Hi Marta, our dealers keep asking for a way to wash glass on mid-rise buildings without a cherry picker. I'd like us to build a window-cleaning drone: a multirotor that flies a spray nozzle up to the facade, while pump and water stay on the ground and a hose hangs below it. Figure on 100 a year. The dealers train the crews and do the repairs, so a broken arm has to be changeable with ordinary hand tools. Parts and assembly should stay under €12,000, with no more than €10,000 of tooling.

It must lift 30 kg of hose and water and hover with it for 13 minutes. Crews swap batteries by hand, without tools, in two minutes. Without the hose it stays under 45 kg, so two people can lift it. With the spray gear off it has to go into a van through an opening 1.25 m wide and 1.1 m high. Spray comes back off the glass all day, so I want IP65. They will set it down hard on paving, one side first. And if a motor dies, there must be enough lift left to get down inside the cordon.

Some things are fixed. Our hose ends in the usual M22 x 1.5 pressure-washer nut. It hangs from an M8 screw shackle, and below that is a coupling that parts at 500 N if the hose snags. The pump gives 15 litres a minute and its relief valve opens at 200 bar. Crews must be able to fit their own 1/4 inch quick-connect nozzles. The water has to leave at least 250 mm ahead of the blades, and the jet has to sweep through at least 80 degrees without moving the drone or shoving it off line.

The designer's answer:

## Loads from the hose, the jet and the pavement

The pieces add up to 39.6 kg with batteries, and I allow 1.7 kg for the leads: 41.3 kg. With 30 kg of hose it takes off at 71.3 kg, or 700 N.

- **Jet:** a 1.4 mm orifice passes 15 L/min at about 150 bar. At 200 bar it pushes back with at most 2 × 1.54 mm² × 20 N/mm² = 62 N. Turned 45° aside, 44 N of that acts across the lance.
- **Snag:** 500 N down at the shackle.
- **Landing:** one skid first at twice the weight, so 700 N on each of two legs.
- **Brush with a window reveal:** I add 100 N sideways at the nozzle: 100 N × 747 mm / 435 mm³ = 172 MPa in the lance at the struts' collar.

## Four choices that set the layout

| Question | Chosen | What loses, and why |
|---|---|---|
| Rotors on a 1 m radius, 118 mm apart | Six of 882 mm, 3.67 m² of disc | Four of 1,296 mm hover longer, but tip over when one stops. Eight of 647 mm have 2.63 m² and need 18% more power: 10 minutes, not 12 |
| Getting into the van | Arms fold down | Swung 90° sideways, 691 mm of arm from a hinge 388 mm out is still 1.37 m across at the narrowest |
| Holding the nozzle out | 25 mm lance with two struts, bends about 20 mm under 44 N | Bare, it bends 105 mm. A 40 × 1.5 tube bends 17 mm and adds 0.6 kg, about as much as the struts with their fittings, but it puts 62 N m on its saddle where the braced lance puts 14 |
| Sweeping the jet | Up and down | Sideways, 44 N at 1.5 m asks 66 N m of yaw; the rotors give about 40, an estimate still to be tested |

Swept up and down, the same 66 N m is pitch, and 19 N more or less on four rotors holds it. The straight jet costs about 5° of tilt (62/700).

## Hover time on six rotors

I estimate 10.5 kW in hover, or 34 A a rotor. Two 51.8 V, 24 Ah packs hold 2.49 kWh, and 85% of that lasts 12.1 minutes, short of the 13 asked.

The bought motors are rated at 5.5 N m, which draws 47 A. Torque follows power to the two-thirds, so hover needs 5.5 × (34/47)^⅔ = 4.4 N m. At 75 A thrust is (75/34)^⅔ = 1.7 times hover, about 200 N a rotor. If one stops and its opposite is throttled back, four still give 800 N against 700 N.

Each rotor leans 4° about its arm, so that its thrust helps its drag torque in yaw. A folding blade pulls 0.082 kg × 0.18 m × (471/s)² = 3.3 kN, carried by the shoulder of an 8 mm screw.

## Arms that thrust holds open

The hinge pin lies 22 mm under the arm's axis, so lift presses the joint's faces together. A cam lever has only the arm's weight and landing shocks to hold, and a spring clip keeps it shut. Folded, the lamp at the arm's end clears the floor by 39 mm, so the hinge can't move inward by more than that.

The 36 × 1.5 tubes see 200 N × 0.835 m / 1,346 mm³ = 124 MPa at the outer root clamp. The worst section is the antenna-lead hole in the right arm, at about 140 MPa. The hole's edge sees up to three times the plain tube's 118 MPa there, or 354 MPa; its fatigue life has still to be worked out. Carbon tube would save 1.1 kg over all six arms, under 2% of take-off mass. At this price I take 7075 aluminium, which yields near 500 MPa.

## Keeping the hose's pull out of the lance

The shackle hangs in an eye under the rear cross tube, about 63 mm behind the centre, where the hose's weight works against the lance's nose weight. Only a slack tail runs on to the inlet. A snag bends the 20 × 1.5 cross tube with 500 N × 522 mm / 4 = 65 N m, or 174 MPa.

A hard landing bends a 25 × 1.5 leg most at the cross tube: 700 N × 131 mm / 614 mm³ = 149 MPa.

## Water through a turning joint

Water enters a hollow 10 mm spindle between two equal seals, so pressure gives no end load. The jet points away from the spindle's axis and puts no torque on the servo. I estimate the seals' drag at 0.6 to 1.3 N m, to be tested; the servo is rated at 1.8 N m.

## Dry electronics, quick batteries

Foam seals the canopy's rim and the arms' notches, and valves drain the body and pods. Speed controllers are potted. Both packs slide in from the rear, behind a door with two captive thumb screws.

Each arm's power and signal leads run inside the tube, coiled to give slack at the fold. Insulating sleeves keep the cross bolts off them. The servo's lead runs down a leg to a plug at the cross tube.

The two packs pass 500 A for 30 seconds, enough to burn a chafed lead, so each arm has its own 100 A fuse on the power board. Its controller draws 80 A at most, which the fuse carries. A dealer has to solder in a new one. Whether it blows before the packs' own protection trips on a dead short is to be tested.

Motors, controllers, packs, fuses, propeller blades, servo, seals, hose and avionics are bought.

## Processes for a hundred a year

| Pieces | Material | Process and what it asks |
|---|---|---|
| Centre and saddle plates, box floor | 7075-T6 sheet | Laser; flat outlines |
| Arms, legs, skids, lance, struts | 7075-T6 drawn tube | Sawn, any holes drilled in a jig |
| Hinges, root clamps, propeller hubs | 7075-T6 | Milled, anodised |
| Motor pods | 6061-T6 | Own extrusion, then milled: one constant outer section |
| Gear and lance fittings | 6061-T6 | Milled or turned from bar |
| Box panels, door | 6061-T6 sheet | Laser |
| Antenna hanger | 5052-H32 | Laser and bend |
| Latch pins, spindle | Stainless 420 | Turned, hardened, ground |
| Canopy | ASA | Vacuum-formed; draft, no undercuts |
| Lamp lenses | Polycarbonate | Moulded, 600 a year |
| Antenna mounts, hose clips, servo cover | PA12 | Powder printing, no tool |

## Building and repairing it

The lower plate takes the power board, the box's walls and the landing gear. Arms are finished on the bench, laid in their seats, clamped and plugged in. The upper plate closes the frame; then come the box's floor, avionics, canopy, antennas, lance, packs and propellers. To change an arm, a dealer takes off dish antenna, canopy and upper plate with hex keys and a spanner. On four of the arms one nut lies inside the battery box, so the packs come out too. The lance lifts off after four M4 screws, one wing screw and the servo's plug; for the van, two M6 screws free the struts.

## Check against the brief

| Target | Verdict |
|---|---|
| 30 kg payload | Met by estimate: full thrust is 1.7 times take-off weight |
| 13 minutes | Missed: 12.1 calculated, and one more kilogram makes it 11.8; to be flown |
| Under 45 kg | 41.3 kg estimated; to be weighed |
| Van opening 1.25 × 1.1 m | Met: 1.10 m wide, 0.90 m high |
| Water 250 mm ahead of the blades | Met with the nozzle drawn: 293 mm straight, 261 mm at full sweep, where a crew's own must stand at least 25 mm out of the coupler |
| 80° sweep | Travel is 90°; the servo's torque at full pressure is to be tested |
| Jet doesn't shove it off line | To be tested in flight |
| 200 bar | Bought water parts rated 250 bar or more; assembly to be tested |
| Hose nut, shackle, nozzles | Met: M22 × 1.5 nipple, 9 mm eye, 1/4 inch coupler |
| 500 N snag | Met by calculation for a pull straight down, with 174 MPa against a yield near 500; slanting pulls to be tested |
| Hard landing | 149 MPa in the legs, which yield near 500; the bending from a skid that drags sideways is still to be added; to be drop-tested |
| One motor out | Lift suffices for a descent, with 6.6 N m a motor against 5.5 rated, but yaw is then tied to tilt; to be tested, once the motors' maker says how long they bear that torque |
| IP65; two-minute battery swap | To be tested |
| Arm change with hand tools | Met, but the upper plate's 24 screws and the nuts inside the box make it slow, and an arm that has blown its fuse needs a soldering iron too |
| €12,000 and €10,000 of tooling | Not costed: quotes are needed, also for the pods' die, the lens mould and the canopy's form; stock tube, laser-cut plates, hand latches and a formed canopy serve it |

Trade-offs I accept:

- Yaw is the weakest axis.
- With the lance on, the front arms fold only to 85°.

Open points, not yet in the model that follows; all hold up release:

- The struts' first bending mode, near 52 Hz, lies within the rotors' speed range, which ends at 75 Hz. Tubes of larger diameter or a stay at mid-length must lift it well above that, and it needs a vibration test.
- More than 54 N up or down at the nozzle's tip overpowers the servo. It needs a slipping clutch, or a maker's word that it may be driven back.
- Nothing locks a folded rotor; a strap has to be added for the van.
- Pulling the main plug is the only hard stop, and it can't be reached safely under turning blades. Crews must be able to cut the power from outside them, and it must not cut out by itself in flight. This need is missed. A latching contactor in the main leads, good for their 480 A and thrown by a radio link of its own, could serve; its place, its weight and what it does when the link drops have to be worked out.
- Hover falls 0.9 minutes short. Thirteen minutes take packs of 26 Ah that weigh no more than these, or an aircraft 3.4 kg lighter, and the power cut-off will add weight. Which of the two can be had must be worked out with the pack's maker.

design.py (build123d, millimetres) builds the pieces and their assembly, and ends with product, the parts list, where each made piece names the folder of its shop programs. Part 1 of 5:

FILE: design.py
"""Hose-fed window-cleaning hexacopter: six folding arms, a battery box on skids and a braced lance with a sweeping nozzle."""

import functools
import math

from build123d import *


# ---- shop practice
ALLOY, HARD_ALLOY, SHEET_ALLOY, NYLON = "aluminium 6061-T6", "aluminium 7075-T6", "aluminium 5052-H32", "PA12"
STAINLESS, PIN_STEEL, SPRING_STEEL = "stainless steel 303", "stainless steel 420", "stainless spring steel 301"
BOND, SLIP = 0.3, 0.2  # play of a bonded and of a clamped tube in its socket; drawn tube may be 0.15 over size
FIT, CROSS_D = 0.05, 4.2  # play between machined faces, and the hole for an M4 cross bolt
LEAD = 0.5  # lead-in of a bore
SLIT, SAW_R = 1.5, 25  # slit of a clamp, and its run-out
ROOT_R = 5.2  # inside corners of milled outlines
CLEAR, SINK_D = {3: 3.4, 4: 4.5, 5: 5.5, 6: 6.6}, 9
SMA_D, SURVEY_D = 6.35, 15.875  # the antennas' threads, 1/4-36 UNS and 5/8-11 UNC
PITCH = {3: 0.5, 4: 0.7, 5: 0.8, 6: 1, 8: 1.25, 10: 1, 14: 1.5, 18: 1, SMA_D: 0.706, SURVEY_D: 2.309}  # metric threads are fine from M10 on
WASHER = (4.3, 9, 0.8)  # ISO 7089 M4

# ---- centre frame; x runs out along an arm, z counts from the arms' axes
ARM_Z, MOTOR_R, PAYLOAD_KG = 752, 1000, 30
ARM_ANGLES, FACE_ANGLES = range(30, 360, 60), range(0, 360, 60)
ARM_D, ARM_WALL = 36, 1.5
PLATE_T, PLATE_FLAT, PLATE_CORNER, HALF_GAP = 2.5, 159, 55, 24
UNDER_Z, DECK_Z = ARM_Z - HALF_GAP - PLATE_T, ARM_Z + HALF_GAP + PLATE_T
CLAMP_L, CLAMP_EDGE, CLAMP_GAP = 10, 5, 0.15
CLAMP_AT, ROOT_CLAMP_L, ROOT_BOLT = (105, 158), 14, 22.5  # the screws lie close to the tube, so that they hardly bend the 6 mm crown
DECK_BOLT, ROOT_HEAD_HOLE, PIN_HEAD_HOLE = 12, 9.5, 8  # the upper plate has screws of its own, and clears the heads on the caps
ROOT_START, LEAD_HOLE, BUSH_L = 97, 6, 6.5
BUNG_D, BUNG_T, BUNG_SLIT = ARM_D - 2 * ARM_WALL + 2, 4, 0.4
SHEATH_D, SHEATH_L = 6, ARM_D - 1  # a smooth insulating sleeve keeps each cross bolt of an arm from the leads
LANE, FOLD_LANE = 7, 6  # the leads lie this far to each side of a tube's axis, and closer at the fold
POWER_LANES, SIGNAL_LANE, COAX_LANE = ((-LANE, -LANE), (LANE, -LANE)), (-LANE, LANE), (LANE, LANE)
POWER_D, PHASE_D, SIGNAL_D, COAX_D, MAIN_D, PACK_LEAD_D, SERVO_LEAD_D = 5.5, 4.5, 4, 2.5, 10, 8, 3.5
SLACK_START, SLACK_PITCH, SLACK_TURNS = 90, 115, 4  # the leads lie coiled in the outer tube, and give 50 mm to the fold
WINDOW_AT, WINDOW_L, WINDOW_W, FRONT_WINDOW = 104, 56, 40, (85, 20)  # the front one is shorter: its middle and length
MAIN_HOLES, MAIN_HOLE_D, MAIN_CORE_D = ((-8, 0), (16, 0)), 16, 8.4  # set forward, so that the plus lead clears the edge of the rear yoke
LUG_D, LUG_L, LUG_PIN_D, LUG_PIN_L = 12, 14, 8.2, 4.5  # crimped on the main leads; their pins are soldered into the board
SERVO_GLAND, GLAND_D = (148, 22), 10
HUB_DRAINS = ((-152, 0), (152, 0))  # outside the battery box

# ---- power board and avionics
BOARD_D, BOARD_T, BOARD_LIFT = 140, 2.6, 8
BOARD_Z = ARM_Z - HALF_GAP + BOARD_LIFT
LUG_Z = BOARD_Z - LUG_L
BOARD_SCREW_R, BOARD_SCREW_ANGLES = 63, (0, 120, 240)
SOCKET_R, SOCKET_L, SOCKET_W, SOCKET_H, PLUG_L, PLUG_NOSE = 42, 24, 21, 11, 14, 9  # XT90 pair
SOCKET_PITCH, SOCKET_PIN_D = 10.9, 3.8  # XT90 pins
PLUG_GRIP = 0.04  # a plug is this much tight in its socket
SIGNAL_R, SIGNAL_H = 51, 10  # signal sockets, between the arms
BUS_AT, FEEDS_AT = (0, 24), ((-12, -25), (12, -25))  # sockets for the flight controller, the power module and the servo module
FUSE_R, FUSE = 34, (11, 8, 5)  # one for each arm, inward of its power socket
TRAY_L, TRAY_W, TRAY_T, BUFFER_D, BUFFER_WAIST, BUFFER_H = 150, 92, 1.5, 15, 11, 15
BUFFERS = [(x, y) for x in (-52, 52) for y in (-37, 37)]
TRAY_Z = DECK_Z + BUFFER_H + TRAY_T
CONTROLLER, POWER_MODULE, SERVO_MODULE, RECEIVER, RTK = (46, 73, 18), (36, 52, 14), (52, 36, 14), (40, 52, 13), (42, 48, 14)
MODULE_X, DECK_MODULE_X = 50, 116

# ---- canopy: each level is an arch, with its heights at crest, nose and tail, its half length, half width and squareness
CANOPY_Z, CANOPY_T, CANOPY_FLAT, CANOPY_CORNER, CANOPY_DRAFT = UNDER_Z + 2, 2, 166, 182, 3
CANOPY_WIDE, CANOPY_SQUARE = (CANOPY_CORNER - 1) / CANOPY_FLAT, 40
CANOPY_WALL = [(CANOPY_Z + h, CANOPY_FLAT - h * math.tan(math.radians(CANOPY_DRAFT))) for h in (0, 21, 42, 48)]
CANOPY = [
    *[(z, z, z, flat, flat * CANOPY_WIDE, CANOPY_SQUARE) for z, flat in CANOPY_WALL],
    (790, 784, 780, 162.5, 177.5, 40), (796, 787, 782, 162, 172, 38), (798, 789, 784, 161.5, 157, 32),  # the lower shoulder
    (803, 791, 786, 161, 151, 28), (816, 797, 796, 159, 147, 24),  # the riser
    (822, 799, 799, 158, 141, 22), (824, 801, 801, 157, 123, 18),  # the upper shoulder
    (829, 803, 804, 156, 116, 14), (839, 808, 810, 152, 104, 10), (844, 815, 817, 138, 84, 8),  # the hood
    (846, 830, 831, 98, 56, 6), (847, 842, 842, 55, 30, 5), (847.5, 847.5, 847.5, 14, 8, 5),
]
CANOPY_CREST = 0.2  # of a level's half length, ahead of its middle
NOTCH_R, CANOPY_SCREW_Z = 21, 765
POST_BACK, POST_W, POST_H, POST_SCREW = 140, 12, 18, 146
RIM_FLAT, GASKET_OUT, GASKET_IN, GASKET_T = 162.5, 165.5, 160, 6
CUFF_AT, CUFF_T, CUFF_SQUEEZE = 167, 12, 1.4

# ---- fold hinge; x counts from the parting face
FOLD_R, PIVOT_Z, FOLD = 388, -22, 90
SLEEVE_R, SLEEVE_FLAT, SHOULDER = 21.5, 20.5, 14
ROOT_L, OUTER_L, ROOT_FLOOR, OUTER_FLOOR, PASSAGE_D = 78, 72, 10, 10, 28
GUIDE_BORE, GUIDE_L, FOLD_SQUEEZE = 24, 7, 1.5  # the harness slides in a rounded bush in the outer half, and a rubber sleeve in the root half seals on it
ROOT_CROSS, OUTER_CROSS = -63, 58
EAR_R, EAR_BACK, KNUCKLE_W, SHIM_T, RELIEF = 7, 18, 20, 1, 0.3
PIN_D, PIN_PLAY, PIN_HEAD = 8, 0.04, (12, 2)
CHIN_L, LUG_END, LUG_W, CHIN_SCREWS, CHIN_SCREW_Z = 14, 37, 16, (20, 31), -24
CAM_X, CAM_Z, ANCHOR_X, ANCHOR_Z = 27, 31.5, -48, 27.5
CAM_R, CAM_THROW, PAST_CENTRE = 8, 2.5, 8
CAM_CENTRE = (-CAM_THROW * math.cos(math.radians(PAST_CENTRE)), CAM_THROW * math.sin(math.radians(PAST_CENTRE)))
FORK_FACE, FORK_W, FORK_TOP, FORK_SLOT, FORK_FLOOR, LIP_H = CAM_X + CAM_CENTRE[0] - CAM_R, 21, 37.5, 9, 26.5, 3.2
ANCHOR_W, ANCHOR_R = 23, 6.5
LINK_L, LINK_SLOPE = math.hypot(CAM_X - ANCHOR_X, CAM_Z - ANCHOR_Z), math.degrees(math.atan2(CAM_Z - ANCHOR_Z, CAM_X - ANCHOR_X))
STUD_AF, STUD_L, STUD_END, STUD_RELIEF, SPOT_FACE = 7, 66, 9, 1.5, 0.6  # turning the stud sets the latch, 1 mm each way
STUD_HEX_L, STUD_SHANK = 40, 6.8  # it is round where it lies in the fork, so that the cam sits at one height in any setting
LEVER_W, LEVER_L, LEVER_HEEL, LEVER_BLADE, LEVER_TOP = 17, 80, 32, 5, CAM_CENTRE[1] + CAM_R
LEVER_POCKET = (21, 16)  # middle and length
KEEPER_D, KEEPER_Z, KEEPER_FOOT, KEEPER_END = 8, 26, 65, 88  # the round nose on the outer half that the catch snaps over
CATCH_X, CATCH_T, CATCH_BEND, CATCH_WIDTHS = 54, 0.5, 2, (7, 12, 9)  # at its crown, jaws and lips
CATCH_SHOULDER, CATCH_JAW, CATCH_LIP = 3, 23, (55, 2.5)  # the jaws bear 23 degrees past the middle of the keeper
LEVER_FREE, LEVER_OPEN, LINK_OPEN = 90, 101, 26.5
FOLDS = [84.9, 89.8, FOLD, FOLD, 89.8, 84.9]  # with the lance on, the front and side arms come to lie on its struts

# ---- motor pod; x counts from the rotor's axis
CANTS = [-4, 4] * 3  # each rotor leans the way that helps its torque
POD_BACK, POD_NOSE, POD_W, POD_UNDER, POD_TOP, POD_WALL = -82, 55, 60, 23, 49, 2.5
POD_TAIL_R, POD_NOSE_R, POD_EDGE, POD_NECK, POD_NECK_R = 22, 10, 8, 30, 2.5  # the case's corners and lower edge, and the neck that it stands on
POD_MOUTH, POD_FLOOR, POD_WAY = -40, 31, 34  # the tube runs on past the slit, and shuts it
POD_CROSS, POD_SPOT_D = -6, 10  # the cross bolt that sets the cant, and its spot faces
POD_LUG_Z, POD_LUG_END, POD_SCREWS, POD_SCREW_Z, POD_BLEND = -32, 38, (-24, -1, 22), -26.5, 4
POD_WINDOW, POD_DRAIN = (33, 22, 24), 43  # middle, length and width
POD_GUTTER_END, POD_GUTTER_DEPTH = 50, 2  # water runs under the controller's nose into the window
POD_DRAINS = [(POD_DRAIN, y) for y in (-4, 4)]  # an antenna's lead may take one of the two
MOTOR_SCREWS = [(x, y) for x in (-20, 20) for y in (-25.5, 25.5)]
MOTOR_SCREW_Z, MOTOR_SCREW_SEAT, POD_LEDGE, POD_ROOM_R = 27, 7.8, 30, 3.2  # their heads lie sunk in the case's edge; the room is narrower below its ledge
LID_T, LID_SCREWS = 2, [(-76, y) for y in (-10, 10)]
LID_WAY, LID_WAY_X = 15, -28.5  # the motor's leads pass it, and its foot covers it
LAMP_D, LAMP_DEPTH, LAMP_BOARD_D, LAMP_BOARD_T, LAMP_PADS = 39, 8, 37.5, 1.6, 2.1
LENS_D, LENS_H, LENS_WALL = 42, 24, 3
ESC_BACK, ESC_NOSE, ESC_W, ESC_Z = -70, 45, 36, POD_UNDER + POD_WALL
ESC_SKIN, ESC_SLAB, ESC_DECK, ESC_STEP, ESC_HIGH, ESC_LOW = 1, 4, 5.6, -39, 18, 10
ESC_CANS, ESC_CHIPS, ESC_TERMINAL = (26, 11, 10.5), (-2, 46, 30, 2.3), (38, 9, 22)  # length, diameter, pitch; middle, length, width, height
PHASE_PLUG, PHASE_NOSE, PHASE_SOCKET_L, PHASE_PITCH = (20, 36, 12), (15, 33, 9.5), 24, 11  # three 6 mm contacts in a row, on the motor's flying leads
PHASE_R, PHASE_BEND, PHASE_LIFT = 3.2, 14, 0.25  # the leads are potted into the motor's foot, and the plug slides clear of the controller's potting

# ---- motor; z counts from its foot
MOTOR_Z, MOTOR_D, MOTOR_H = POD_TOP + LID_T, 102, 44
FOOT_D, FLANGE_D, FLANGE_H, FOOT_THREAD = 78, 96, 7, 8
DRAIN_R, DRAIN_D, INLET_ANGLES, LEAD_WELL = 30, 15, (90, 270), 9.5  # two air inlets, and the well for the leads between them
SHAFT_D, SHAFT_END, PILOT_D, PILOT_H = 12, 5, 18, 2
STATOR_D, STATOR_TOP, AIR_GAP = 92, 33, 0.5
RING_Z, BELL_RIM, BELL_SKIN, BELL_CROWN, BELL_EDGE = 9, 5, 2, 10, 2
VANES, VANE_W, VANE_ROOT = 8, 8, 26  # the fan in the bell

# ---- propeller; z counts from the top of the bell
ROTOR_ANGLES = [62, 82, 128, 39, 159, 132]
BLADE_PIVOT, HUB_T, HUB_BASE, HUB_END_R, HUB_BOSS_R, HUB_LUG_R = 31, 17, 7, 13, 12.5, 4.5  # a round boss on the base carries each blade, with the window between them
BOLT_D, BOLT_SHOULDER, BOLT_THREAD, BOLT_NECK, BOLT_HOLE = 8, 20, 11, 2.6, 6.1  # ISO 7379 8 x 20, M6
NUT_POCKET_D, NUT_POCKET = 15, 8.4  # a lock nut draws each bolt's shoulder onto its seat
DISC, DISC_FREE, DISC_FITTED = (8.2, 20, 0.6), 1.3, 0.9  # a disc spring under the bolt's head gives the blade its friction, with 360 N
HUB_SCREWS = [(x, y) for x in (-13.5, 13.5) for y in (-17.5, 17.5)]  # beside the cap, where a driver reaches them
BLADE_ROOT_R, BLADE_ROOT_T, BLADE_NECK, WASHER_T = 14, 8, 24, 1
CAP_T, CAP_SEAT, CAP_WELL, CAP_EDGE, CAP_SLOT = 10.5, 4, 20.5, 2, (28, 14)  # the bolts' heads and springs lie flush, in wells
CAP_KEEL, KEEL_PLAY = 3.5, 0.2  # a keel under the cap lies between the blades' roots, and ends their fold
BLADE_Z, CAP_Z = HUB_T + WASHER_T + BLADE_ROOT_T / 2, HUB_T + 2 * WASHER_T + BLADE_ROOT_T
BOLT_Z = CAP_Z + CAP_SEAT + DISC_FITTED - BOLT_SHOULDER
BLADE_FOLD, BLADE_STOW = 90, 80
BLADE_DROOP = 11  # of the tip, at rest
BLADE = [  # distance from the pivot, leading edge, chord, pitch angle, thickness
    (18, 13, 26, 0, 7), (32, 14, 29, 5, 7), (52, 18, 43, 16, 6.5), (78, 22, 58, 20, 6), (106, 24, 64, 19, 5.5), (140, 23, 62, 16, 5),
    (190, 21, 54, 12.5, 4.4), (250, 18, 45, 10, 3.6), (325, 14, 35, 8, 2.8), (383, 11, 26, 6.5, 2), (403, 9, 21, 6, 1.6), (410, 5, 13, 6, 1.2),
]

# ---- antennas
AERIAL_R, DISH_R, MOUNT_L, MOUNT_WALL, MOUNT_TOP, MAST_D, MAST_SEAT = 299, 207, 20, 3, 32, 12, 22
PUCK_Z, PUCK_D, PUCK_H = 106, 72, 20
PEDESTAL_W, PEDESTAL_L, PEDESTAL_STEP, PEDESTAL_TOP, PEDESTAL_NECK = 56, 32, 28, 88, 22
DISH_D, DISH_RIM, DISH_H = 155, 30, 60
SMA_L, SURVEY_L, STUD_FLANGE, STUD_SPIGOT, STUD_BORE = 7, 12, 2, 14, 7  # the antennas screw on
STUB_AT, STUB_D, STUB_L, STUB_STUD = (60, 7.5, -50), 22, 76, 9
HANGER_T, HANGER_BEND, HANGER_FOOT = 3, 4, (36, 72, 20)  # the foot's two ends and its tip

# ---- battery box
BOX_BACK, BOX_FRONT, BOX_W, BOX_Z, BOX_TOP, PANEL_T, FLOOR_T = -146, 134, 180, 526, 712, 1.5, 2
BOX_POST, SIDE_SCREW_Z, END_SCREW_Z = 10, (25, 165), (40, 150)
POST_X = (BOX_BACK + PANEL_T + BOX_POST / 2, BOX_FRONT - PANEL_T - BOX_POST / 2)
POST_Y = BOX_W / 2 - PANEL_T - BOX_POST / 2
VENT_X, VENT_Z, VENT_LEAN, VENT_L, VENT_W = (-22, 8, 38, 68, 98), 577, 55, 52, 13
EYELET_ROWS, EYELET_L, TOP_VENT = ((-2, 649), (9, 627)), 19, (-36, 670)  # two staggered rows of ovals above the slots, each with its shift and height, and one round hole
FLOOR_LIP, WING_TIP, WING_BLEND, WING_ARCH = 6, 9, 12, (34, 96, 30)  # the floor reaches each leg by a wing; half width, crown and radius of the arch between two
LEAD_NOTCHES, NOTCH_W, NOTCH_Z, NOTCH_CORNER = (-110, 27), 42, 670, 8  # for the packs' leads and the main leads
TRIM_T, TRIM_LAP, TRIM_LIP = 1.5, 3, 1  # rubber on the notches' edges
DOOR_TABS, TAB_W, TAB_L, TAB_PLAY = (-45, 45), 30, 5, 0.3  # the door stands in the floor
DOOR_SCREW_L, DOOR_NECK = 12, 4.5  # captive in the door's thread
PACK, PACK_X, DIVIDER_T = (263, 74, 158), -7.5, 2  # the packs lie against a divider
PACK_Y, PACK_TOP = (PACK[1] + DIVIDER_T) / 2, BOX_Z + PACK[2]
PACK_ROOM, PACK_SQUEEZE = 5, 1.5  # to the yokes, and what sponge trim and pads give; a pack may grow by 3 mm
YOKE_X, YOKE_T, YOKE_TAB, YOKE_HORN, YOKE_CORNER, YOKE_LAP, YOKE_TRIM_W = (-18, 104), 2, 12, 26, 9, 4, 10  # the packs slide in under two yokes
YOKE_SIDE, YOKE_UNDER = PACK_Y + PACK[1] / 2 + PACK_ROOM, PACK_TOP + PACK_ROOM
YOKE_Z = YOKE_UNDER + YOKE_TAB
DIVIDER_ENDS, DIVIDER_TABS, DIVIDER_TAB_W, DIVIDER_HORN = (-130, 116), (-80, 70), 20, 6  # it stands in the floor and in a notch of each yoke
PAD_W, PAD_H, PAD_T, PAD_Z = 140, 22, (6, 10), (545, 668)
SIDE_PAD_ENDS, SIDE_PAD_RAMP, SIDE_PAD_T, SIDE_PAD_Z = (-90, 110), 40, 10, 548
INLET_X, INLET_Z, INLET, MAIN_PLUG_L, BOOT_L, PULL_T, PULL_H = -114, 577, (44, 46, 22), 20, 18, 4, 14  # the anti-spark connector, and the flange that it is pulled by
INLET_FOOT, INLET_FOOT_PITCH, INLET_FOOT_Z, INLET_LOCKS = (32, 49, 4), 18, 536, (3, 16)  # its foot with two screws, and the two on top that lock its contacts
MAIN_NOSE, INLET_LEADS = (22, 30, 16), -7  # the contacts lie 22 deep, and the packs' leads are moulded in behind them
PACK_MOUTH_X, PACK_TOWER, PACK_NOSE, PACK_PLUG_L, LEAD_PITCH = -66, (40, 40, 24), (20, 30, 14), 26, 9  # the packs' sockets face the door

# ---- landing gear; a leg's z runs up from the skid's axis
TUBE_D, TUBE_WALL, THIN_D, THIN_WALL = 25, 1.5, 20, 1
SKID_Y, SKID_L, LEG_X, SPLAY = 415, 500, 63, 22.5
FOAM_D, FOAM_L, FOAM_STRETCH, BUNG_HEAD = 42, 148, 2, 3
SKID_Z = FOAM_D / 2
LEG_L = (UNDER_Z - SKID_Z) / math.cos(math.radians(SPLAY))
RING_R, PINCH_AT, PINCH_END, PINCH_BLEND = 15.5, 20, 24.5, 6.2
TEE_W, TEE_L, TEE_H, TEE_FLOOR, TEE_BOLT = 29, 34, 46, 16, 33
SOCKET_BLOCK, SOCKET_SHOULDER, SOCKET_FLOOR, SOCKET_END, SOCKET_PINCH = (36, 42), 21, 20, 65, (41, 57)
SOCKET_SCREWS = [(x, y) for x in (-12, 12) for y in (-10, 14)]
BRANCH_LOW, BRANCH_HIGH, BRANCH_FACE, BRANCH_END, BRANCH_FLOOR, BRANCH_D = -4, 22, 24, 46, 22, 25
BRACE_LOW, BRACE_HIGH, BRACE_EAR, BRACE_EAR_W, BRACE_REACH = 2, 20, 33, 12, 28  # the clamp that a wing of the box's floor is screwed to
STRUT_CLAMP_Z, STRUT_CLAMP_H, STRUT_EAR, EAR_T = 86, 18, 30, 10

# ---- lance; x runs along it from the centre of the aircraft
LANCE_Z, LANCE_RISE, LANCE_WALL = 367, 2, 1
LANCE_TAIL, LANCE_JOINT, HEAD_X = -567, 427, 1500
LANCE_HALF, CROSS_HALF, LANCE_BOLT, CROSS_BOLT = 15.5, 13, 17.5, 15
LANCE_CAP_H, CROSS_CAP_H = LANCE_HALF + 1, CROSS_HALF + 1  # their screws end clear of those that enter the seats' threads from the saddle
SADDLE_L, SADDLE_W, SADDLE_RAIL, SADDLE_CLAMP = 194, 116, 50, 86
SLING_R, SLING_HOLE, SLING_DROP, SLING_BLEND = 8, 9, 9, 3.2  # the ground hose's grip is shackled fast in this eye (M8 screw shackle), and balances the lance
SNAG_N = 500  # a snag parts the ground hose itself, at its pull-off coupling below the grip; only a slack tail runs on to the inlet, so the lance takes no pull
CROSS_DROP = LANCE_HALF + PLATE_T + CROSS_HALF
HOSE_D, HOSE_BORE, HOSE_Z, EYE_R, EYE_MOUTH, EYE_LIP = 11, 6, 26, 8.5, 9.6, 5  # the hose is pressed into open eyes
HOSE_EYE, HOSE_SAG = HOSE_D + 0.5, 4
CLIP_X, CLIP_L, CLIP_WALL, CLIP_WEB, CLIP_MOUTH, CLIP_GRIP = (-178, 241, 697, 1159), 38, 1.5, 8, 23, 0.6
COUPLER_L, COUPLER_RIB, COUPLER_SCREWS, LAND = 55, 6, (-45, -28), 1
COLLAR_X, COLLAR_L, COLLAR_LUG, COLLAR_KNOB, COLLAR_THREAD = 855, 30, 8, -25, 9.6
KNOB_D, KNOB_H, KNOB_STEM, KNOB_NECK = 18, 54, 10, 30
STRUT_DROP, TONGUE_T, TONGUE_R, TONGUE_L, TONGUE_COLLAR, SPIGOT_L = 31, 6, 9, 26, 4, 28
ANCHOR_L, ANCHOR_BOSS = 30, 10.5
FITTING_STUD, FITTING_HEX, FITTING_L, FERRULE_D, STEM_SEAT, NIPPLE_STUD = 8, 14, 27, 14, 8, 12  # studs with face seals, DIN 3852 form E
PORT_DEPTH, NIPPLE_DEPTH = FITTING_STUD + 1.5, NIPPLE_STUD + 2.3
SERVO_EXIT, LEG_TIES, CROSS_TIE = 125, (470, 400), 200  # where the servo's lead leaves the lance, and where it is tied
COUPLING_Y, COUPLING_D, COUPLING_L = 112, 12, 25  # there it is unplugged when the lance comes off

# ---- spray head; x counts from the spindle, which lies level, so that the jet's reaction pitches the aircraft and does not turn it
HEAD_BACK, HEAD_STEP, HEAD_BELLY, HEAD_FLOOR, HEAD_NOSE, HEAD_W = -64, -42, -20, -38, 21, 40  # clamp, shoulder and body follow each other in steps
HEAD_DECK, HEAD_TOP, HEAD_FLANK, HEAD_CORNER, HEAD_EDGE = 38.5, 42, 4, 12, 4
HEAD_LUG_END, HEAD_PINCH, PORT_R = -49, -56, 9
HEAD_ROOM, HEAD_ROOM_DEPTH, LEAD_WAY, LEAD_WAY_L = [(-17, -3), (1, -3), (1, 12), (-17, 12)], 28, 20, 25  # the servo's lead passes here
SERVO, SERVO_AXIS, SERVO_UP, SERVO_EARS, SERVO_EAR_T, SERVO_SPACER = (40.4, 20, 35), 10.1, 7, 54.5, 2.5, 16  # standard servo
SERVO_X, SERVO_Z = SERVO_AXIS - SERVO[0] / 2, -HEAD_W / 2 - SERVO_SPACER  # from here on z runs along the spindle, from the middle of the block
SERVO_SCREWS = [(SERVO_X + x, y) for x in (-24.75, 24.75) for y in (-5, 5)]
SERVO_OUTLET = (SERVO_X, SERVO[1] / 2 + 3, SERVO_UP - SERVO[2] + 5)  # the end of the grommet for its lead
SPLINE_D, SPLINE_ROOT, SPLINE_TEETH, SPLINE_L, SPLINE_Z = 5.9, 5.35, 25, 4.5, SERVO_Z + SERVO_UP + 1  # 25-tooth servo spline
COVER_DEPTH, COVER_BACK, COVER_RISE, COVER_RAKE, COVER_WALL = 51, -36, 18, 5, 1.8  # its belly rises outward and rearward, by these angles
COVER_STEP, COVER_STEP_EDGE, COVER_STEP_R = 25, 3.5, 4  # the low part, over the servo's rear ear
COVER_SCREWS, WELL_D, WELL_FLOOR = [(-10, -8), (10, -8)], 6.4, 2.5  # their wells open in the belly
SPINDLE_D, SPINDLE_PLAY, WAIST_D, WAIST_L, WAIST_RAMP = 10, 0.04, 9, 4.2, 15  # the seals slide over the waist without touching its hole
GALLERY_D, SEAL_Z, SEAL_D, SEAL_W, SEAL_LIP, SEAL_RAMP = 12.5, 4, 14.5, 3.6, 0.25, 0.7  # each seal goes in from its own side, down a ramp of 30 degrees
GLAND_M, GLAND_AF, GLAND_HEAD, GLAND_THREAD, GLAND_RELIEF, GLAND_LIP = 18, 22, 3, 7.5, 1.5, (10.15, 1.4)  # it backs the seal and carries the bush
GLAND_TAP, GLAND_DRILL, WEEP_D, WEEP_Z = 9, 10.6, 2, 10.6  # what passes a seal runs out at the block's nose
BUSH_D, BUSH_BORE, BUSH_LONG, BUSH_FLANGE = 12, 10.05, 10, (18, 1)  # flanged plain bush 10 x 12 x 10, with its bore as pressed in
STEP_D, STEP_SHIM = 9, (15, 0.5)  # the spindle's foot is thinner than the seals' lips, so that its groove passes them untouched
GLAND_L, BUSH_END = HEAD_W / 2 - SEAL_Z - SEAL_W, HEAD_W / 2 + GLAND_HEAD + BUSH_FLANGE[1]
SPINDLE_HEAD_D, SPINDLE_TOP, SPINDLE_FLAT, JET_Z, END_FLOAT = 24, 48, 9.5, 35, 0.1
FEED_D, RISER_D, RISER_END, EXPANDER_D, EXPANDER_Z = 3.5, 4.2, -1, 5, (42, 47.5)  # the water runs inside the spindle, which a ball expander shuts
GUN_D, GUN_START, GUN_END, NOZZLE_END, NOZZLE_CAP, SWEEP = 28, 22, 62, 102, (20, 12), 45

BASE = (Align.CENTER, Align.CENTER, Align.MIN)
HANGING = (Align.CENTER, Align.CENTER, Align.MAX)
X, Y, Z = Vector(1, 0, 0), Vector(0, 1, 0), Vector(0, 0, 1)
SIN, COS, TAN = (f(math.radians(SPLAY)) for f in (math.sin, math.cos, math.tan))


# ---- frames
def seat(at, way):
    """A place at that point, with its z along way."""
    return Plane(at, z_dir=way).location


def spot(frame, *point):
    return (frame * Pos(*point)).position


def heading(frame, way):
    return (frame * Pos(way)).position - frame.position


def leg_run(z):
    """How far up a leg that height lies."""
    return (z - SKID_Z) / COS


def leg_y(z):
    return SKID_Y - (z - SKID_Z) * TAN


ARMS = [Pos(0, 0, ARM_Z) * Rot(0, 0, a) for a in ARM_ANGLES]
HINGES = [arm * Pos(FOLD_R, 0, 0) for arm in ARMS]
LINKS = [hinge * Pos(ANCHOR_X, 0, ANCHOR_Z) * Rot(0, -LINK_SLOPE, 0) for hinge in HINGES]
LEVERS = [hinge * Pos(CAM_X, 0, CAM_Z) for hinge in HINGES]
PODS = [arm * Pos(MOTOR_R, 0, 0) * Rot(cant, 0, 0) for arm, cant in zip(ARMS, CANTS)]
MOTORS = [pod * Pos(0, 0, MOTOR_Z) for pod in PODS]
ROTORS = [motor * Rot(0, 0, a) for motor, a in zip(MOTORS, ROTOR_ANGLES)]
HUBS = [rotor * Pos(0, 0, MOTOR_H) for rotor in ROTORS]
PIVOTS = [hub * Rot(0, 0, a) * Pos(BLADE_PIVOT, 0, 0) for hub in HUBS for a in (0, 180)]
SIDES = [Rot(0, 0, a) * Pos(0, -SKID_Y, SKID_Z) * Rot(-SPLAY, 0, 0) for a in (0, 180)]  # right, left
LEGS = [side * Pos(sign * x, 0, 0) for side, sign in zip(SIDES, (1, -1)) for x in (-LEG_X, LEG_X)]  # rear and front of each
LANCE = Pos(0, 0, LANCE_Z) * Rot(0, -LANCE_RISE, 0)
HEAD = LANCE * Pos(HEAD_X, 0, 0)
PORT = Pos(0, 0, HOSE_Z) * Rot(-90, 0, 0)  # the spindle's place in the head
SWIVEL = HEAD * PORT
CROSS_X = [(x - CROSS_DROP * math.sin(math.radians(LANCE_RISE))) / math.cos(math.radians(LANCE_RISE)) for x in (-LEG_X, LEG_X)]
CROSS_Z = [spot(LANCE, x, 0, -CROSS_DROP).Z for x in CROSS_X]
CROSS_L = 2 * math.floor(leg_y(CROSS_Z[1]) - BRANCH_FLOOR)
BRACE_Y = leg_y(BOX_Z) - BRACE_REACH
APEX = spot(LANCE, COLLAR_X, 0, -STRUT_DROP)  # where the struts meet


def strut_clamp_frame(leg, way_up):
    """On the leg, with its ear turned to the apex."""
    centre, up = spot(leg, 0, 0, leg_run(STRUT_CLAMP_Z)), heading(leg, Z)
    return Plane(centre, x_dir=APEX - centre - up * (APEX - centre).dot(up), z_dir=up * way_up).location


STRUT_CLAMPS = [strut_clamp_frame(LEGS[0], 1), strut_clamp_frame(LEGS[2], -1)]
STRUT_FEET = [spot(clamp, STRUT_EAR, 0, 0) for clamp in STRUT_CLAMPS]
STRUT_SPAN = (APEX - STRUT_FEET[0]).length
STRUT_L = math.floor(STRUT_SPAN - 2 * (TONGUE_L + TONGUE_COLLAR))
APEX_UP = (APEX - STRUT_FEET[0]).cross(STRUT_FEET[1] - STRUT_FEET[0]).normalized()
COLLAR_SLOPE = APEX_UP.get_angle(Z) - LANCE_RISE


# ---- sketches and features that many pieces share
def belt(*wheels):
    """The face inside a belt laid anticlockwise round circles (x, y, radius); a radius of 0 is a corner."""
    pairs = list(zip(wheels, wheels[1:] + wheels[:1]))
    normals = [math.atan2(b[1] - a[1], b[0] - a[0]) - math.acos((a[2] - b[2]) / math.dist(a[:2], b[:2])) for a, b in pairs]
    rim = lambda w, t: Vector(w[0] + w[2] * math.cos(t), w[1] + w[2] * math.sin(t))
    edges = []
    for (a, b), before, after in zip(pairs, normals[-1:] + normals, normals):
        if a[2]:
            edges.append(Edge.make_three_point_arc(rim(a, before), rim(a, before + (after - before) % math.tau / 2), rim(a, after)))
        edges.append(Edge.make_line(rim(a, after), rim(b, after)))
    return Face(Wire(edges))


def near(sketch, *points):
    return [min(sketch.vertices(), key=lambda v: math.dist((v.X, v.Y), p)) for p in points]


def outline(*corners):
    """A polygon, anticlockwise, through corners (x, y) or (x, y, radius)."""
    with BuildSketch() as flat:
        Polygon(*[c[:2] for c in corners], align=None)
        for corner in corners:
            if len(corner) > 2:
                fillet(near(flat, corner[:2]), corner[2])
    return flat.sketch


def hexagon(flat, corner):
    with BuildSketch() as shape:
        RegularPolygon(flat, 6, major_radius=False, rotation=30)
        fillet(shape.vertices(), corner)
    return shape.sketch


def spun(profile):
    """The solid that (radius, z) corners sweep round the z axis."""
    return Solid.revolve(Face(Wire.make_polygon([(r, 0, z) for r, z in profile])), 360, Axis.Z)


def hole(at, way, d, depth, lead=0, point=False):
    """A hole from that point along way, with a lead-in, and with a flat floor or a drill's point."""
    mouth = [(d / 2 + lead, 0), (d / 2, lead)] if lead else [(d / 2, 0)]
    tip = d / 2 * math.tan(math.radians(20)) * point
    add(seat(at, way) * spun([(0, 0), *mouth, (d / 2, depth), (0, depth + tip)]), mode=Mode.SUBTRACT)


def tapped(at, way, m, depth):
    """A blind thread, drilled two pitches deeper."""
    hole(at, way, m - PITCH[m], depth + 2 * PITCH[m], point=True)
    hole(at, way, m, depth)


def pinch_hole(at, way, m=4, reach=20):
    """Across a slit at that point: clear in the near ear, tapped in the far one."""
    hole(Vector(at) - way * reach, way, CLEAR[m], reach)
    hole(at, way, m, reach)


def saw_cut(plane, start, end):
    """A slit in that plane; start and end are the centres of its run-out."""
    with BuildSketch(plane) as cut:
        with Locations((Vector(start) + Vector(end)) / 2):
            SlotCenterToCenter(math.dist(start, end), 2 * SAW_R, rotation=math.degrees(math.atan2(end[1] - start[1], end[0] - start[0])))
    extrude(cut.sketch, SLIT / 2, both=True, mode=Mode.SUBTRACT)


def hose_eye(x, length, lead=0):
    """Through a rib that starts there, open to the top."""
    hole((x + length, 0, HOSE_Z), -X, HOSE_EYE, length, lead)
    for width, z in ((EYE_MOUTH, HOSE_Z), (2 * EYE_R, HOSE_Z + EYE_LIP)):  # its lips are blunt
        add(Solid.make_box(length, width, HOSE_D, Plane((x, -width / 2, z))), mode=Mode.SUBTRACT)


def pinch_ring(radius=RING_R, end=PINCH_END, blend=PINCH_BLEND, width=LUG_W):
    """A ring's outside with the lug for its pinch screw pointing to -y."""
    with BuildSketch() as ring:
        Circle(radius)
        Rectangle(width, end, align=(Align.CENTER, Align.MAX))
        root = -math.sqrt(radius**2 - width**2 / 4)
        fillet(near(ring, (-width / 2, root), (width / 2, root)), blend)
        fillet(near(ring, (-width / 2, -end), (width / 2, -end)), 0.8)
    return ring.sketch


def plain_tube(d, wall, length, cross=(), leads=(), askew=(), cross_d=CROSS_D):
    """Along z from 0; cross: bolt holes along y; askew: (z, angle from y) of further ones; leads: (z, side) of holes in one wall, along x."""
    with BuildPart() as tube:
        with BuildSketch():
            Circle(d / 2)
            Circle(d / 2 - wall, mode=Mode.SUBTRACT)
        extrude(amount=length)
        for z, angle in [*[(z, 0) for z in cross], *askew]:
            way = Y.rotate(Axis.Z, angle)
            hole(Z * z - way * d, way, cross_d, 2 * d)
        for z, side in leads:
            hole((0, 0, z), X * side, LEAD_HOLE, d)
    return tube.part


def turned_part(profile):
    with BuildPart() as piece:
        with BuildSketch(Plane.XZ):
            Polygon(*profile, align=None)
        revolve(axis=Axis.Z)
    return piece.part


def washer(bore, outside, thickness):
    return turned_part([(bore / 2, 0), (outside / 2, 0), (outside / 2, thickness), (bore / 2, thickness)])


# ---- centre frame
def polar(r, angle, across=0):
    point = Vector(r, across).rotate(Axis.Z, angle)
    return point.X, point.Y


ROOT_BOLTS = [polar(r, a, y) for a in ARM_ANGLES for r in CLAMP_AT for y in (-ROOT_BOLT, ROOT_BOLT)]
DECK_BOLTS = [polar(r, a, y) for a in ARM_ANGLES for r in CLAMP_AT for y in (-DECK_BOLT, DECK_BOLT)]
ROOT_PINS = [polar(CLAMP_AT[0], a) for a in ARM_ANGLES]
LEG_SCREWS = [(sx * LEG_X + x, sy * (leg_y(UNDER_Z) - y)) for sy in (-1, 1) for sx in (-1, 1) for x, y in SOCKET_SCREWS]
BOX_POSTS = [(x, y) for x in POST_X for y in (-POST_Y, POST_Y)]
BOARD_SCREWS = [polar(BOARD_SCREW_R, a) for a in BOARD_SCREW_ANGLES]


def make_lower_plate():
    with BuildPart() as plate:
        with BuildSketch():
            add(rim_outline(RIM_FLAT))
            for places, d in ((ROOT_BOLTS, CLEAR[5]), (LEG_SCREWS + BOX_POSTS + ROOT_PINS, CLEAR[4]), (BOARD_SCREWS, CLEAR[3]), (MAIN_HOLES, MAIN_HOLE_D), ([SERVO_GLAND], GLAND_D), (HUB_DRAINS, LEAD_HOLE)):
                with Locations(*places):
                    Circle(d / 2, mode=Mode.SUBTRACT)
        extrude(amount=PLATE_T)
        with Locations(*[(x, y, PLATE_T) for x, y in BOX_POSTS]):  # these screws lie under the root clamps
            CounterSinkHole(CLEAR[4] / 2, SINK_D / 2, counter_sink_angle=90)
    return plate.part


def make_upper_plate():
    with BuildPart() as plate:
        with BuildSketch():
            add(hexagon(PLATE_FLAT, PLATE_CORNER))
            for places, d in ((DECK_BOLTS, CLEAR[5]), (ROOT_BOLTS, ROOT_HEAD_HOLE), (ROOT_PINS, PIN_HEAD_HOLE), (BUFFERS + [polar(POST_SCREW, a) for a in FACE_ANGLES], CLEAR[4])):
                with Locations(*places):
                    Circle(d / 2, mode=Mode.SUBTRACT)
            with Locations(*[Rot(0, 0, a) * Pos(WINDOW_AT, 0) for a in FACE_ANGLES if a % 180]):  # modules lie at the front and rear
                RectangleRounded(WINDOW_L, WINDOW_W, 12, mode=Mode.SUBTRACT)
            with Locations((FRONT_WINDOW[0], 0)):
                RectangleRounded(FRONT_WINDOW[1], WINDOW_W, 5, mode=Mode.SUBTRACT)
            RectangleRounded(70, 150, 30, mode=Mode.SUBTRACT)  # the plugs of the power board are reached through it
        extrude(amount=PLATE_T)
    return plate.part


def half_clamp(bore, height, bolt, d, length=CLAMP_L):
    """One half of a tube clamp, with screw holes of that size; the tube runs along x."""
    with BuildPart() as half:
        with BuildSketch(Plane.YZ):
            with Locations((0, (height + CLAMP_GAP) / 2)):
                RectangleRounded(2 * (bolt + CLAMP_EDGE), height - CLAMP_GAP, 0.8)
            Circle(bore / 2, mode=Mode.SUBTRACT)
        extrude(amount=length / 2, both=True)
        with Locations((0, -bolt, height), (0, bolt, height)):
            Hole(d / 2)
    return half.part


def root_half(d):
    """Seat and cap squeeze the tube, and a bolt through the inner pair clocks it and keeps it in."""
    with BuildPart() as half:
        add(half_clamp(ARM_D, HALF_GAP, ROOT_BOLT, d, ROOT_CLAMP_L))
        hole((0, 0, 0), Z, CROSS_D, HALF_GAP)
    return half.part


def make_root_seat():
    return root_half(5)


def make_root_cap():
    with BuildPart() as cap:
        add(root_half(CLEAR[5]))
        with Locations((0, -DECK_BOLT, HALF_GAP), (0, DECK_BOLT, HALF_GAP)):  # for the upper plate
            Hole(2.5)
    return cap.part


ROOT_TUBE_L = FOLD_R - ROOT_FLOOR - ROOT_START
ARM_TUBE_L = MOTOR_R + POD_FLOOR - FOLD_R - OUTER_FLOOR


def root_tube(*antennas):
    """With a hole on top for the lead of an antenna at that radius."""
    return plain_tube(ARM_D, ARM_WALL, ROOT_TUBE_L, cross=[FOLD_R + ROOT_CROSS - ROOT_START], leads=[(r - ROOT_START, -1) for r in antennas], askew=[(CLAMP_AT[0] - ROOT_START, 90)], cross_d=SHEATH_D)


def make_root_tube():
    return root_tube()


def make_aerial_tube():
    return root_tube(AERIAL_R)


def make_dish_tube():
    return root_tube(DISH_R)


def make_arm_tube():  # the hole for the pod's bolt is turned against the hinge's by the rotor's cant
    return plain_tube(ARM_D, ARM_WALL, ARM_TUBE_L, cross=[OUTER_CROSS - OUTER_FLOOR], askew=[(ARM_TUBE_L - POD_FLOOR + POD_CROSS, max(CANTS))], cross_d=SHEATH_D)


def make_mirrored_arm_tube():
    with BuildPart() as tube:
        add(make_arm_tube())
        mirror(about=Plane.XZ, mode=Mode.REPLACE)
    return tube.part


BUNG_HOLES = [*[(lane, POWER_D) for lane in POWER_LANES], (SIGNAL_LANE, SIGNAL_D), (COAX_LANE, LEAD_HOLE)]  # the last takes a bush or a stopper


def make_cable_bung():  # slit, so that it goes on over the finished harness
    with BuildPart() as bung:
        with BuildSketch():
            Circle(BUNG_D / 2)
            for lane, d in BUNG_HOLES:
                with Locations(lane):
                    Circle(d / 2, mode=Mode.SUBTRACT)
                    Rectangle(BUNG_D / 2, BUNG_SLIT, rotation=math.degrees(math.atan2(lane[1], lane[0])), align=(Align.MIN, Align.CENTER), mode=Mode.SUBTRACT)
        extrude(amount=BUNG_T)
    return bung.part


def make_power_board():
    with BuildPart() as board:
        with BuildSketch():
            Circle(BOARD_D / 2)
            with Locations(*BOARD_SCREWS):
                Circle(1.6, mode=Mode.SUBTRACT)
            with Locations(*MAIN_HOLES):
                Circle(MAIN_CORE_D / 2, mode=Mode.SUBTRACT)
            with Locations(*[polar(SOCKET_R, a, side * SOCKET_PITCH / 2) for a in ARM_ANGLES for side in (-1, 1)]):
                Circle(SOCKET_PIN_D / 2, mode=Mode.SUBTRACT)
        extrude(amount=BOARD_T)
    return board.part


def make_avionics_tray():
    with BuildPart() as tray:
        with BuildSketch():
            RectangleRounded(TRAY_L, TRAY_W, 16)
            with Locations(*BUFFERS):
                Circle(CLEAR[4] / 2, mode=Mode.SUBTRACT)
            with GridLocations(MODULE_X, 0, 3, 1):
                RectangleRounded(18, 30, 6, mode=Mode.SUBTRACT)
        extrude(amount=TRAY_T)
    return tray.part


# ---- canopy
def canopy_levels(count=64):
    """Levels at even steps, on curves through the given ones that never overshoot them."""
    steps = [math.hypot(b[0] - a[0], b[4] - a[4]) for a, b in zip(CANOPY, CANOPY[1:])]
    rates = [[(v - u) / h for u, v in zip(a, b)] for a, b, h in zip(CANOPY, CANOPY[1:], steps)]
    slopes = [rates[0], *([2 * p * q / (p + q) if p * q > 0 else 0 for p, q in zip(a, b)] for a, b in zip(rates, rates[1:])), rates[-1]]
    for i in range(count):
        s, k = i * sum(steps) / (count - 1), 0
        while k < len(steps) - 1 and s > steps[k]:
            s, k = s - steps[k], k + 1
        t, h = s / steps[k], steps[k]
        yield [(1 + 2 * t) * (1 - t) ** 2 * a + t * (1 - t) ** 2 * h * p + t * t * (3 - 2 * t) * b + t * t * (t - 1) * h * q for a, b, p, q in zip(CANOPY[k], CANOPY[k + 1], slopes[k], slopes[k + 1])]


def canopy_ring(crest, nose, tail, length, width, square, count=60):
    """Points round one level: a hexagon with blunt corners, the rounder the less square."""
    sides = [(a, CANOPY_FLAT) for a in FACE_ANGLES] + [(a, CANOPY_CORNER) for a in ARM_ANGLES]
    reach = lambda t: sum((max(math.cos(math.radians(t - a)), 0) / far) ** square for a, far in sides) ** (-1 / square)
    flat = [polar(reach(t), t) for t in (360 * k / count for k in range(count))]
    fall = lambda u: (crest - nose) * ((u - CANOPY_CREST) / (1 - CANOPY_CREST)) ** 2 if u > CANOPY_CREST else (crest - tail) * ((u - CANOPY_CREST) / (1 + CANOPY_CREST)) ** 2
    return [Vector(x * length / reach(0), y * width / reach(90), crest - fall(x / reach(0))) for x, y in flat]


@functools.cache
def canopy_body(wall=0):
    """The canopy's outside, or the room inside that wall, which runs a little past the rim."""
    rings = [canopy_ring(*level) for level in canopy_levels()]
    last, count = len(rings) - 1, len(rings[0])
    outward = lambda i, k: (rings[i][(k + 1) % count] - rings[i][k - 1]).cross(rings[min(i + 1, last)][k] - rings[max(i - 1, 0)][k]).normalized()
    rings = [[p - (outward(i, k) if i < last else Z) * wall for k, p in enumerate(ring)] for i, ring in enumerate(rings)]
    rings[0] = [p + (p - q) * ((p.Z - CANOPY_Z + wall) / (q.Z - p.Z)) for p, q in zip(rings[0], rings[1])]
    return Solid.make_loft([Wire([Edge.make_spline(ring, periodic=True, parameters=list(range(count + 1)))]) for ring in rings])


CANOPY_SEAT = Pos(CANOPY_FLAT - (CANOPY_SCREW_Z - CANOPY_Z) * math.tan(math.radians(CANOPY_DRAFT)), 0, CANOPY_SCREW_Z) * Rot(0, 90 - CANOPY_DRAFT, 0)
CANOPY_SCREWS = [Rot(0, 0, a) * CANOPY_SEAT for a in FACE_ANGLES]


def make_canopy():
    with BuildPart() as canopy:
        add(canopy_body())
        add(canopy_body(CANOPY_T), mode=Mode.SUBTRACT)
        with BuildSketch(*[Plane(arm * Plane.YZ.offset(CANOPY_FLAT - 16).location) for arm in ARMS]):
            with Locations((0, -HALF_GAP)):
                SlotCenterToCenter(2 * HALF_GAP, 2 * NOTCH_R, rotation=90)
        extrude(amount=40, mode=Mode.SUBTRACT)
        for screw in CANOPY_SCREWS:
            hole(spot(screw, 0, 0, 2), -heading(screw, Z), CLEAR[4], 6)
    return canopy.part

POST_TOP = Pos(POST_SCREW, 0, ARM_Z + HALF_GAP)
POST_FACE = POST_TOP.inverse() * CANOPY_SEAT * Pos(0, 0, -CANOPY_T)


def make_canopy_post():  # hangs under the upper plate
    back, inside = POST_BACK - POST_SCREW, POST_FACE.position
    face = lambda z: inside.X - (z - inside.Z) * math.tan(math.radians(CANOPY_DRAFT))
    with BuildPart() as post:
        with BuildSketch(Plane.XZ):
            add(outline((back, -POST_H, 2), (face(-POST_H), -POST_H, 1), (face(0), 0, 2), (back, 0)))
        extrude(amount=POST_W / 2, both=True)
        hole((0, 0, 0), -Z, 4, POST_H)
        tapped(inside, -heading(POST_FACE, Z), 4, 8)
    return post.part


def rim_outline(flat):
    """The shape of the canopy's rim, at that distance from the middle to a side."""
    ring = canopy_ring(0, 0, 0, flat, flat * CANOPY_WIDE, CANOPY_SQUARE)
    return Face(Wire([Edge.make_spline(ring, periodic=True, parameters=list(range(len(ring) + 1)))]))


CUFF_R = NOTCH_R + CUFF_SQUEEZE


def make_rim_gasket():  # between two arms; the canopy's skirt squeezes it
    with BuildPart() as gasket:
        with BuildSketch():
            add(rim_outline(GASKET_OUT))
            add(rim_outline(GASKET_IN), mode=Mode.SUBTRACT)
            Polygon((2 * NOTCH_R, 0), polar(200, -30, NOTCH_R), polar(200, 30, -NOTCH_R), align=None, mode=Mode.INTERSECT)
        extrude(amount=GASKET_T)
    return gasket.part


def make_arm_cuff():  # closes the canopy's notch round the tube and down to the lower plate
    with BuildPart() as cuff:
        with BuildSketch():
            Circle(CUFF_R)
            Rectangle(2 * CUFF_R, HALF_GAP + CUFF_SQUEEZE, align=(Align.CENTER, Align.MAX))
            Circle(ARM_D / 2 - 0.25, mode=Mode.SUBTRACT)
        extrude(amount=CUFF_T)
    return cuff.part


# ---- fold hinge and latch
CHIN_Z = PIVOT_Z - EAR_R


def sleeve_section(below=None):
    """Round, with flat sides and a flat top; below: "lug" for pinch screws, or "block" at the knuckle."""
    with BuildSketch() as section:
        lug = [(-LUG_W / 2, CHIN_Z, 0), (LUG_W / 2, CHIN_Z, 0), (0, 0, SLEEVE_R)] if below == "lug" else []
        add(belt((SHOULDER, SLEEVE_FLAT, 0), (-SHOULDER, SLEEVE_FLAT, 0), (0, 0, SLEEVE_R), *lug))
        if below == "block":
            Rectangle(2 * SLEEVE_FLAT, -CHIN_Z, align=(Align.CENTER, Align.MAX))
        Rectangle(2 * SLEEVE_FLAT, 4 * SLEEVE_R, mode=Mode.INTERSECT)
    return section.sketch


def knuckle(way, grow=0):
    """Seen along the pin: a half round on the parting face, toward way, blended into that face."""
    with BuildSketch() as side:
        with Locations((0, PIVOT_Z)):
            Circle(EAR_R + grow)
        with Locations((-way * 2, (CHIN_Z - grow) / 2)):
            Rectangle(4, -CHIN_Z + grow)
        with Locations((-way * (4 + EAR_R), PIVOT_Z)):
            Rectangle(2 * EAR_R, 4 * EAR_R, mode=Mode.SUBTRACT)
        fillet(near(side, (0, PIVOT_Z + EAR_R + grow)), ROOT_R - grow)
    return side.sketch


def make_hinge_root():
    gap = KNUCKLE_W + 2 * SHIM_T
    with BuildPart() as root:
        extrude(Plane.YZ * sleeve_section(), -ROOT_L)
        extrude(Plane.YZ * sleeve_section("block"), -EAR_BACK)
        extrude(Plane.XZ * knuckle(1), SLEEVE_FLAT, both=True)
        with BuildSketch(Plane.XZ) as lug:  # for the anchor pin
            add(belt((ANCHOR_X - 12, SLEEVE_FLAT, 0), (ANCHOR_X + 20, SLEEVE_FLAT, 0), (ANCHOR_X, ANCHOR_Z, ANCHOR_R)))
            with Locations((ANCHOR_X, SLEEVE_FLAT - 1)):
                Rectangle(56, 2)
            fillet(near(lug, (ANCHOR_X - 12, SLEEVE_FLAT), (ANCHOR_X + 20, SLEEVE_FLAT)), ROOT_R)
        extrude(amount=ANCHOR_W / 2, both=True)
        with Locations((ANCHOR_X, 0, SLEEVE_FLAT)):
            Box(ROOT_L, FORK_SLOT, 20, align=BASE, mode=Mode.SUBTRACT)
        with BuildSketch(Plane.YZ.offset(-EAR_R - 0.5)):  # room for the other half's knuckle
            with Locations((0, PIVOT_Z)):
                RectangleRounded(gap, 32, ROOT_R)
        extrude(amount=3 * EAR_R, mode=Mode.SUBTRACT)
        hole((-ROOT_L, 0, 0), X, ARM_D + BOND, ROOT_L - ROOT_FLOOR, LEAD)
        hole((-ROOT_L, 0, 0), X, PASSAGE_D, ROOT_L + EAR_R)
        for x, z, d in ((0, PIVOT_Z, PIN_D), (ANCHOR_X, ANCHOR_Z, PIN_D), (ROOT_CROSS, 0, CROSS_D)):
            hole((x, -SLEEVE_R, z), Y, d, 2 * SLEEVE_R)
    return root.part


def keeper():
    r = KEEPER_D / 2
    with BuildPart() as nose:
        with BuildSketch(Plane.YZ.offset(OUTER_L)):
            with Locations((0, KEEPER_Z)):
                Circle(r)
                Rectangle(KEEPER_D, KEEPER_Z - SLEEVE_FLAT + 1, align=(Align.CENTER, Align.MAX))
        extrude(amount=-2 * KEEPER_D)
        with BuildSketch(Plane.XZ):  # its back slopes up from the sleeve
            add(outline((0, SLEEVE_FLAT - 1), (OUTER_L, SLEEVE_FLAT - 1), (OUTER_L, KEEPER_Z + r + 1), (OUTER_L - 1, KEEPER_Z + r + 1), (KEEPER_FOOT, SLEEVE_FLAT, ROOT_R), (KEEPER_FOOT - 4, SLEEVE_FLAT)))
        extrude(amount=KEEPER_D, both=True, mode=Mode.INTERSECT)
        with BuildSketch(Plane.YZ.offset(OUTER_L)):
            with Locations((0, KEEPER_Z)):
                Circle(r)
        extrude(amount=KEEPER_END - OUTER_L)
    return nose.part


def make_hinge_outer():
    cam = (CAM_X + CAM_CENTRE[0], CAM_Z + CAM_CENTRE[1])
    with BuildPart() as outer:
        extrude(Plane.YZ * sleeve_section(), OUTER_L)
        extrude(Plane.YZ * sleeve_section("lug"), LUG_END)
        extrude(Plane.YZ * sleeve_section("block"), CHIN_L)
        with BuildSketch(Plane.XZ.offset(KNUCKLE_W / 2), Plane.XZ.offset(-SLEEVE_FLAT)):  # reliefs for the ears; the flat under them is the stop
            add(knuckle(1, RELIEF))
            with Locations((EAR_R, PIVOT_Z - 2)):
                Rectangle(2 * EAR_R, 2 * EAR_R, align=(Align.MAX, Align.MAX))
        extrude(amount=SLEEVE_FLAT - KNUCKLE_W / 2, mode=Mode.SUBTRACT)
        extrude(Plane.XZ * knuckle(-1), KNUCKLE_W / 2, both=True)
        with BuildSketch(Plane.XZ):  # the cam bears on it, under a lip
            add(outline((0, SLEEVE_FLAT - 1), (FORK_FACE + 8, SLEEVE_FLAT - 1), (FORK_FACE + 8, SLEEVE_FLAT), (FORK_FACE, SLEEVE_FLAT, ROOT_R), (FORK_FACE, FORK_TOP), (9, FORK_TOP, 3), (0, FORK_FLOOR)))
            lip = CAM_R - math.sqrt(CAM_R**2 - LIP_H**2)
            with Locations((FORK_FACE, cam[1])):
                Rectangle(lip, FORK_TOP - cam[1], align=(Align.MIN, Align.MIN))
            with Locations(cam):
                Circle(CAM_R, mode=Mode.SUBTRACT)
        extrude(amount=FORK_W / 2, both=True)
        add(keeper())
        with Locations((CAM_X / 2, 0, FORK_FLOOR)):
            Box(2 * CAM_X, FORK_SLOT, 20, align=BASE, mode=Mode.SUBTRACT)
        hole((OUTER_L, 0, 0), -X, ARM_D + SLIP, OUTER_L - OUTER_FLOOR, LEAD)
        hole((OUTER_L, 0, 0), -X, PASSAGE_D, OUTER_L + EAR_R)
        saw_cut(Plane.XZ, *OUTER_SLIT)
        for x, z, d in ((0, PIVOT_Z, PIN_D), (OUTER_CROSS, 0, CROSS_D)):
            hole((x, -SLEEVE_R, z), Y, d, 2 * SLEEVE_R)
        for x in CHIN_SCREWS:
            pinch_hole((x, 0, CHIN_SCREW_Z), Y)
            hole((x, -LUG_W / 2, CHIN_SCREW_Z), -Y, 8, SLEEVE_R)
    return outer.part


OUTER_SLIT = ((OUTER_L + SAW_R, -14 - SAW_R), (CHIN_L + 16, -14 - SAW_R))
PIN_R = (PIN_D - PIN_PLAY) / 2
HINGE_PIN_L = 2 * SLEEVE_FLAT - 0.2  # its screw draws the ears onto the shims


def make_hinge_pin():
    with BuildPart() as pin:
        with BuildSketch(Plane.XZ):
            r, h = PIN_HEAD[0] / 2, PIN_HEAD[1]
            Polygon((0, -h), (r - 0.5, -h), (r, 0.5 - h), (r, 0), (PIN_R, 0), (PIN_R, HINGE_PIN_L - 0.4), (PIN_R - 0.4, HINGE_PIN_L), (0, HINGE_PIN_L), align=None)
        revolve(axis=Axis.Z)
        tapped((0, 0, HINGE_PIN_L), -Z, 5, 12)
    return pin.part


def latch_pin(length, d):
    """Along z, with the hole for the stud along x."""
    with BuildPart() as pin:
        Cylinder(PIN_R, length)
        chamfer(pin.edges().filter_by(GeomType.CIRCLE), 0.4)
        hole((-PIN_D, 0, 0), X, d, 2 * PIN_D)
    return pin.part


def make_anchor_pin():
    with BuildPart() as pin:
        add(latch_pin(ANCHOR_W, 4.2))
        hole((SPOT_FACE - PIN_R, 0, 0), -X, 7.5, PIN_D)  # seat of the link screw's head
    return pin.part


def make_cam_pin():
    return latch_pin(LEVER_W, 4)


def make_latch_stud():
    with BuildPart() as stud:
        with BuildSketch():
            RegularPolygon(STUD_AF / 2, 6, major_radius=False)
        extrude(amount=STUD_HEX_L)
        add(spun([(0, STUD_HEX_L), (STUD_SHANK / 2, STUD_HEX_L), (STUD_SHANK / 2, STUD_L), (1.5, STUD_L), (1.5, STUD_L + STUD_RELIEF), (2, STUD_L + STUD_RELIEF), (2, STUD_L + STUD_END - 0.5), (1.5, STUD_L + STUD_END), (0, STUD_L + STUD_END)]))
        tapped((0, 0, 0), Z, 4, 10.5)
    return stud.part


def make_latch_lever():
    heel, under = SLEEVE_FLAT - CAM_Z, LEVER_TOP - LEVER_BLADE
    with BuildPart() as lever:
        with BuildSketch(Plane.XZ):
            with Locations(CAM_CENTRE):
                Circle(CAM_R)
            add(outline((CAM_CENTRE[0], LEVER_TOP), (CAM_CENTRE[0], LEVER_TOP - 2 * CAM_R), (8, LEVER_TOP - 2 * CAM_R, 8), (20, heel, 8), (LEVER_HEEL, heel, 2),
                        (LEVER_HEEL + 4, under, ROOT_R), (LEVER_L - 14, under, 10), (LEVER_L, LEVER_TOP - 1.6, 0.7), (LEVER_L, LEVER_TOP, 0.7)))
            Circle(PIN_D / 2, mode=Mode.SUBTRACT)
        extrude(amount=LEVER_W / 2, both=True)
        with BuildSketch(Plane.XY.offset(heel)):  # the stud swings in this slot
            with Locations((-6, 0)):
                SlotOverall(31, FORK_SLOT)
        extrude(amount=LEVER_TOP - heel, mode=Mode.SUBTRACT)
        with BuildSketch(Plane.XY.offset(heel)):
            with Locations((LEVER_POCKET[0], 0)):
                RectangleRounded(LEVER_POCKET[1], LEVER_W - 5, 4.2)
        extrude(amount=LEVER_TOP - heel - 3, mode=Mode.SUBTRACT)
        hole((CATCH_X, 0, under), Z, 3, LEVER_BLADE)
    return lever.part


CATCH_TOP = CAM_Z + LEVER_TOP - LEVER_BLADE


def catch_runs():
    """The middle line of one leg, from the screw down: each straight as (length, the bend after it in degrees, inward positive)."""
    r = CATCH_BEND + CATCH_T / 2
    shoulder, jaw = Vector(CATCH_SHOULDER, CATCH_TOP - CATCH_BEND - CATCH_T), Vector(0, KEEPER_Z) + polar(KEEPER_D / 2 + CATCH_BEND + CATCH_T, -CATCH_JAW)
    waist = math.sqrt((jaw - shoulder).length ** 2 - 4 * r**2)
    fall = math.degrees(math.atan2(shoulder.Y - jaw.Y, jaw.X - shoulder.X) + math.atan2(2 * r, waist))
    return [(CATCH_SHOULDER, fall), (waist, CATCH_LIP[0] - fall), (CATCH_LIP[1], 0)]


def catch_side(stations):
    """Narrow at the crown and wide at the jaws. Stations: where the crown, the waist's two ends and the lip's two ends lie."""
    crown, jaw, lip = CATCH_WIDTHS
    half = [(width / 2, station) for width, station in zip((crown, crown, jaw, jaw, lip), stations)]
    return outline(*half[::-1], *[(-x, station) for x, station in half])
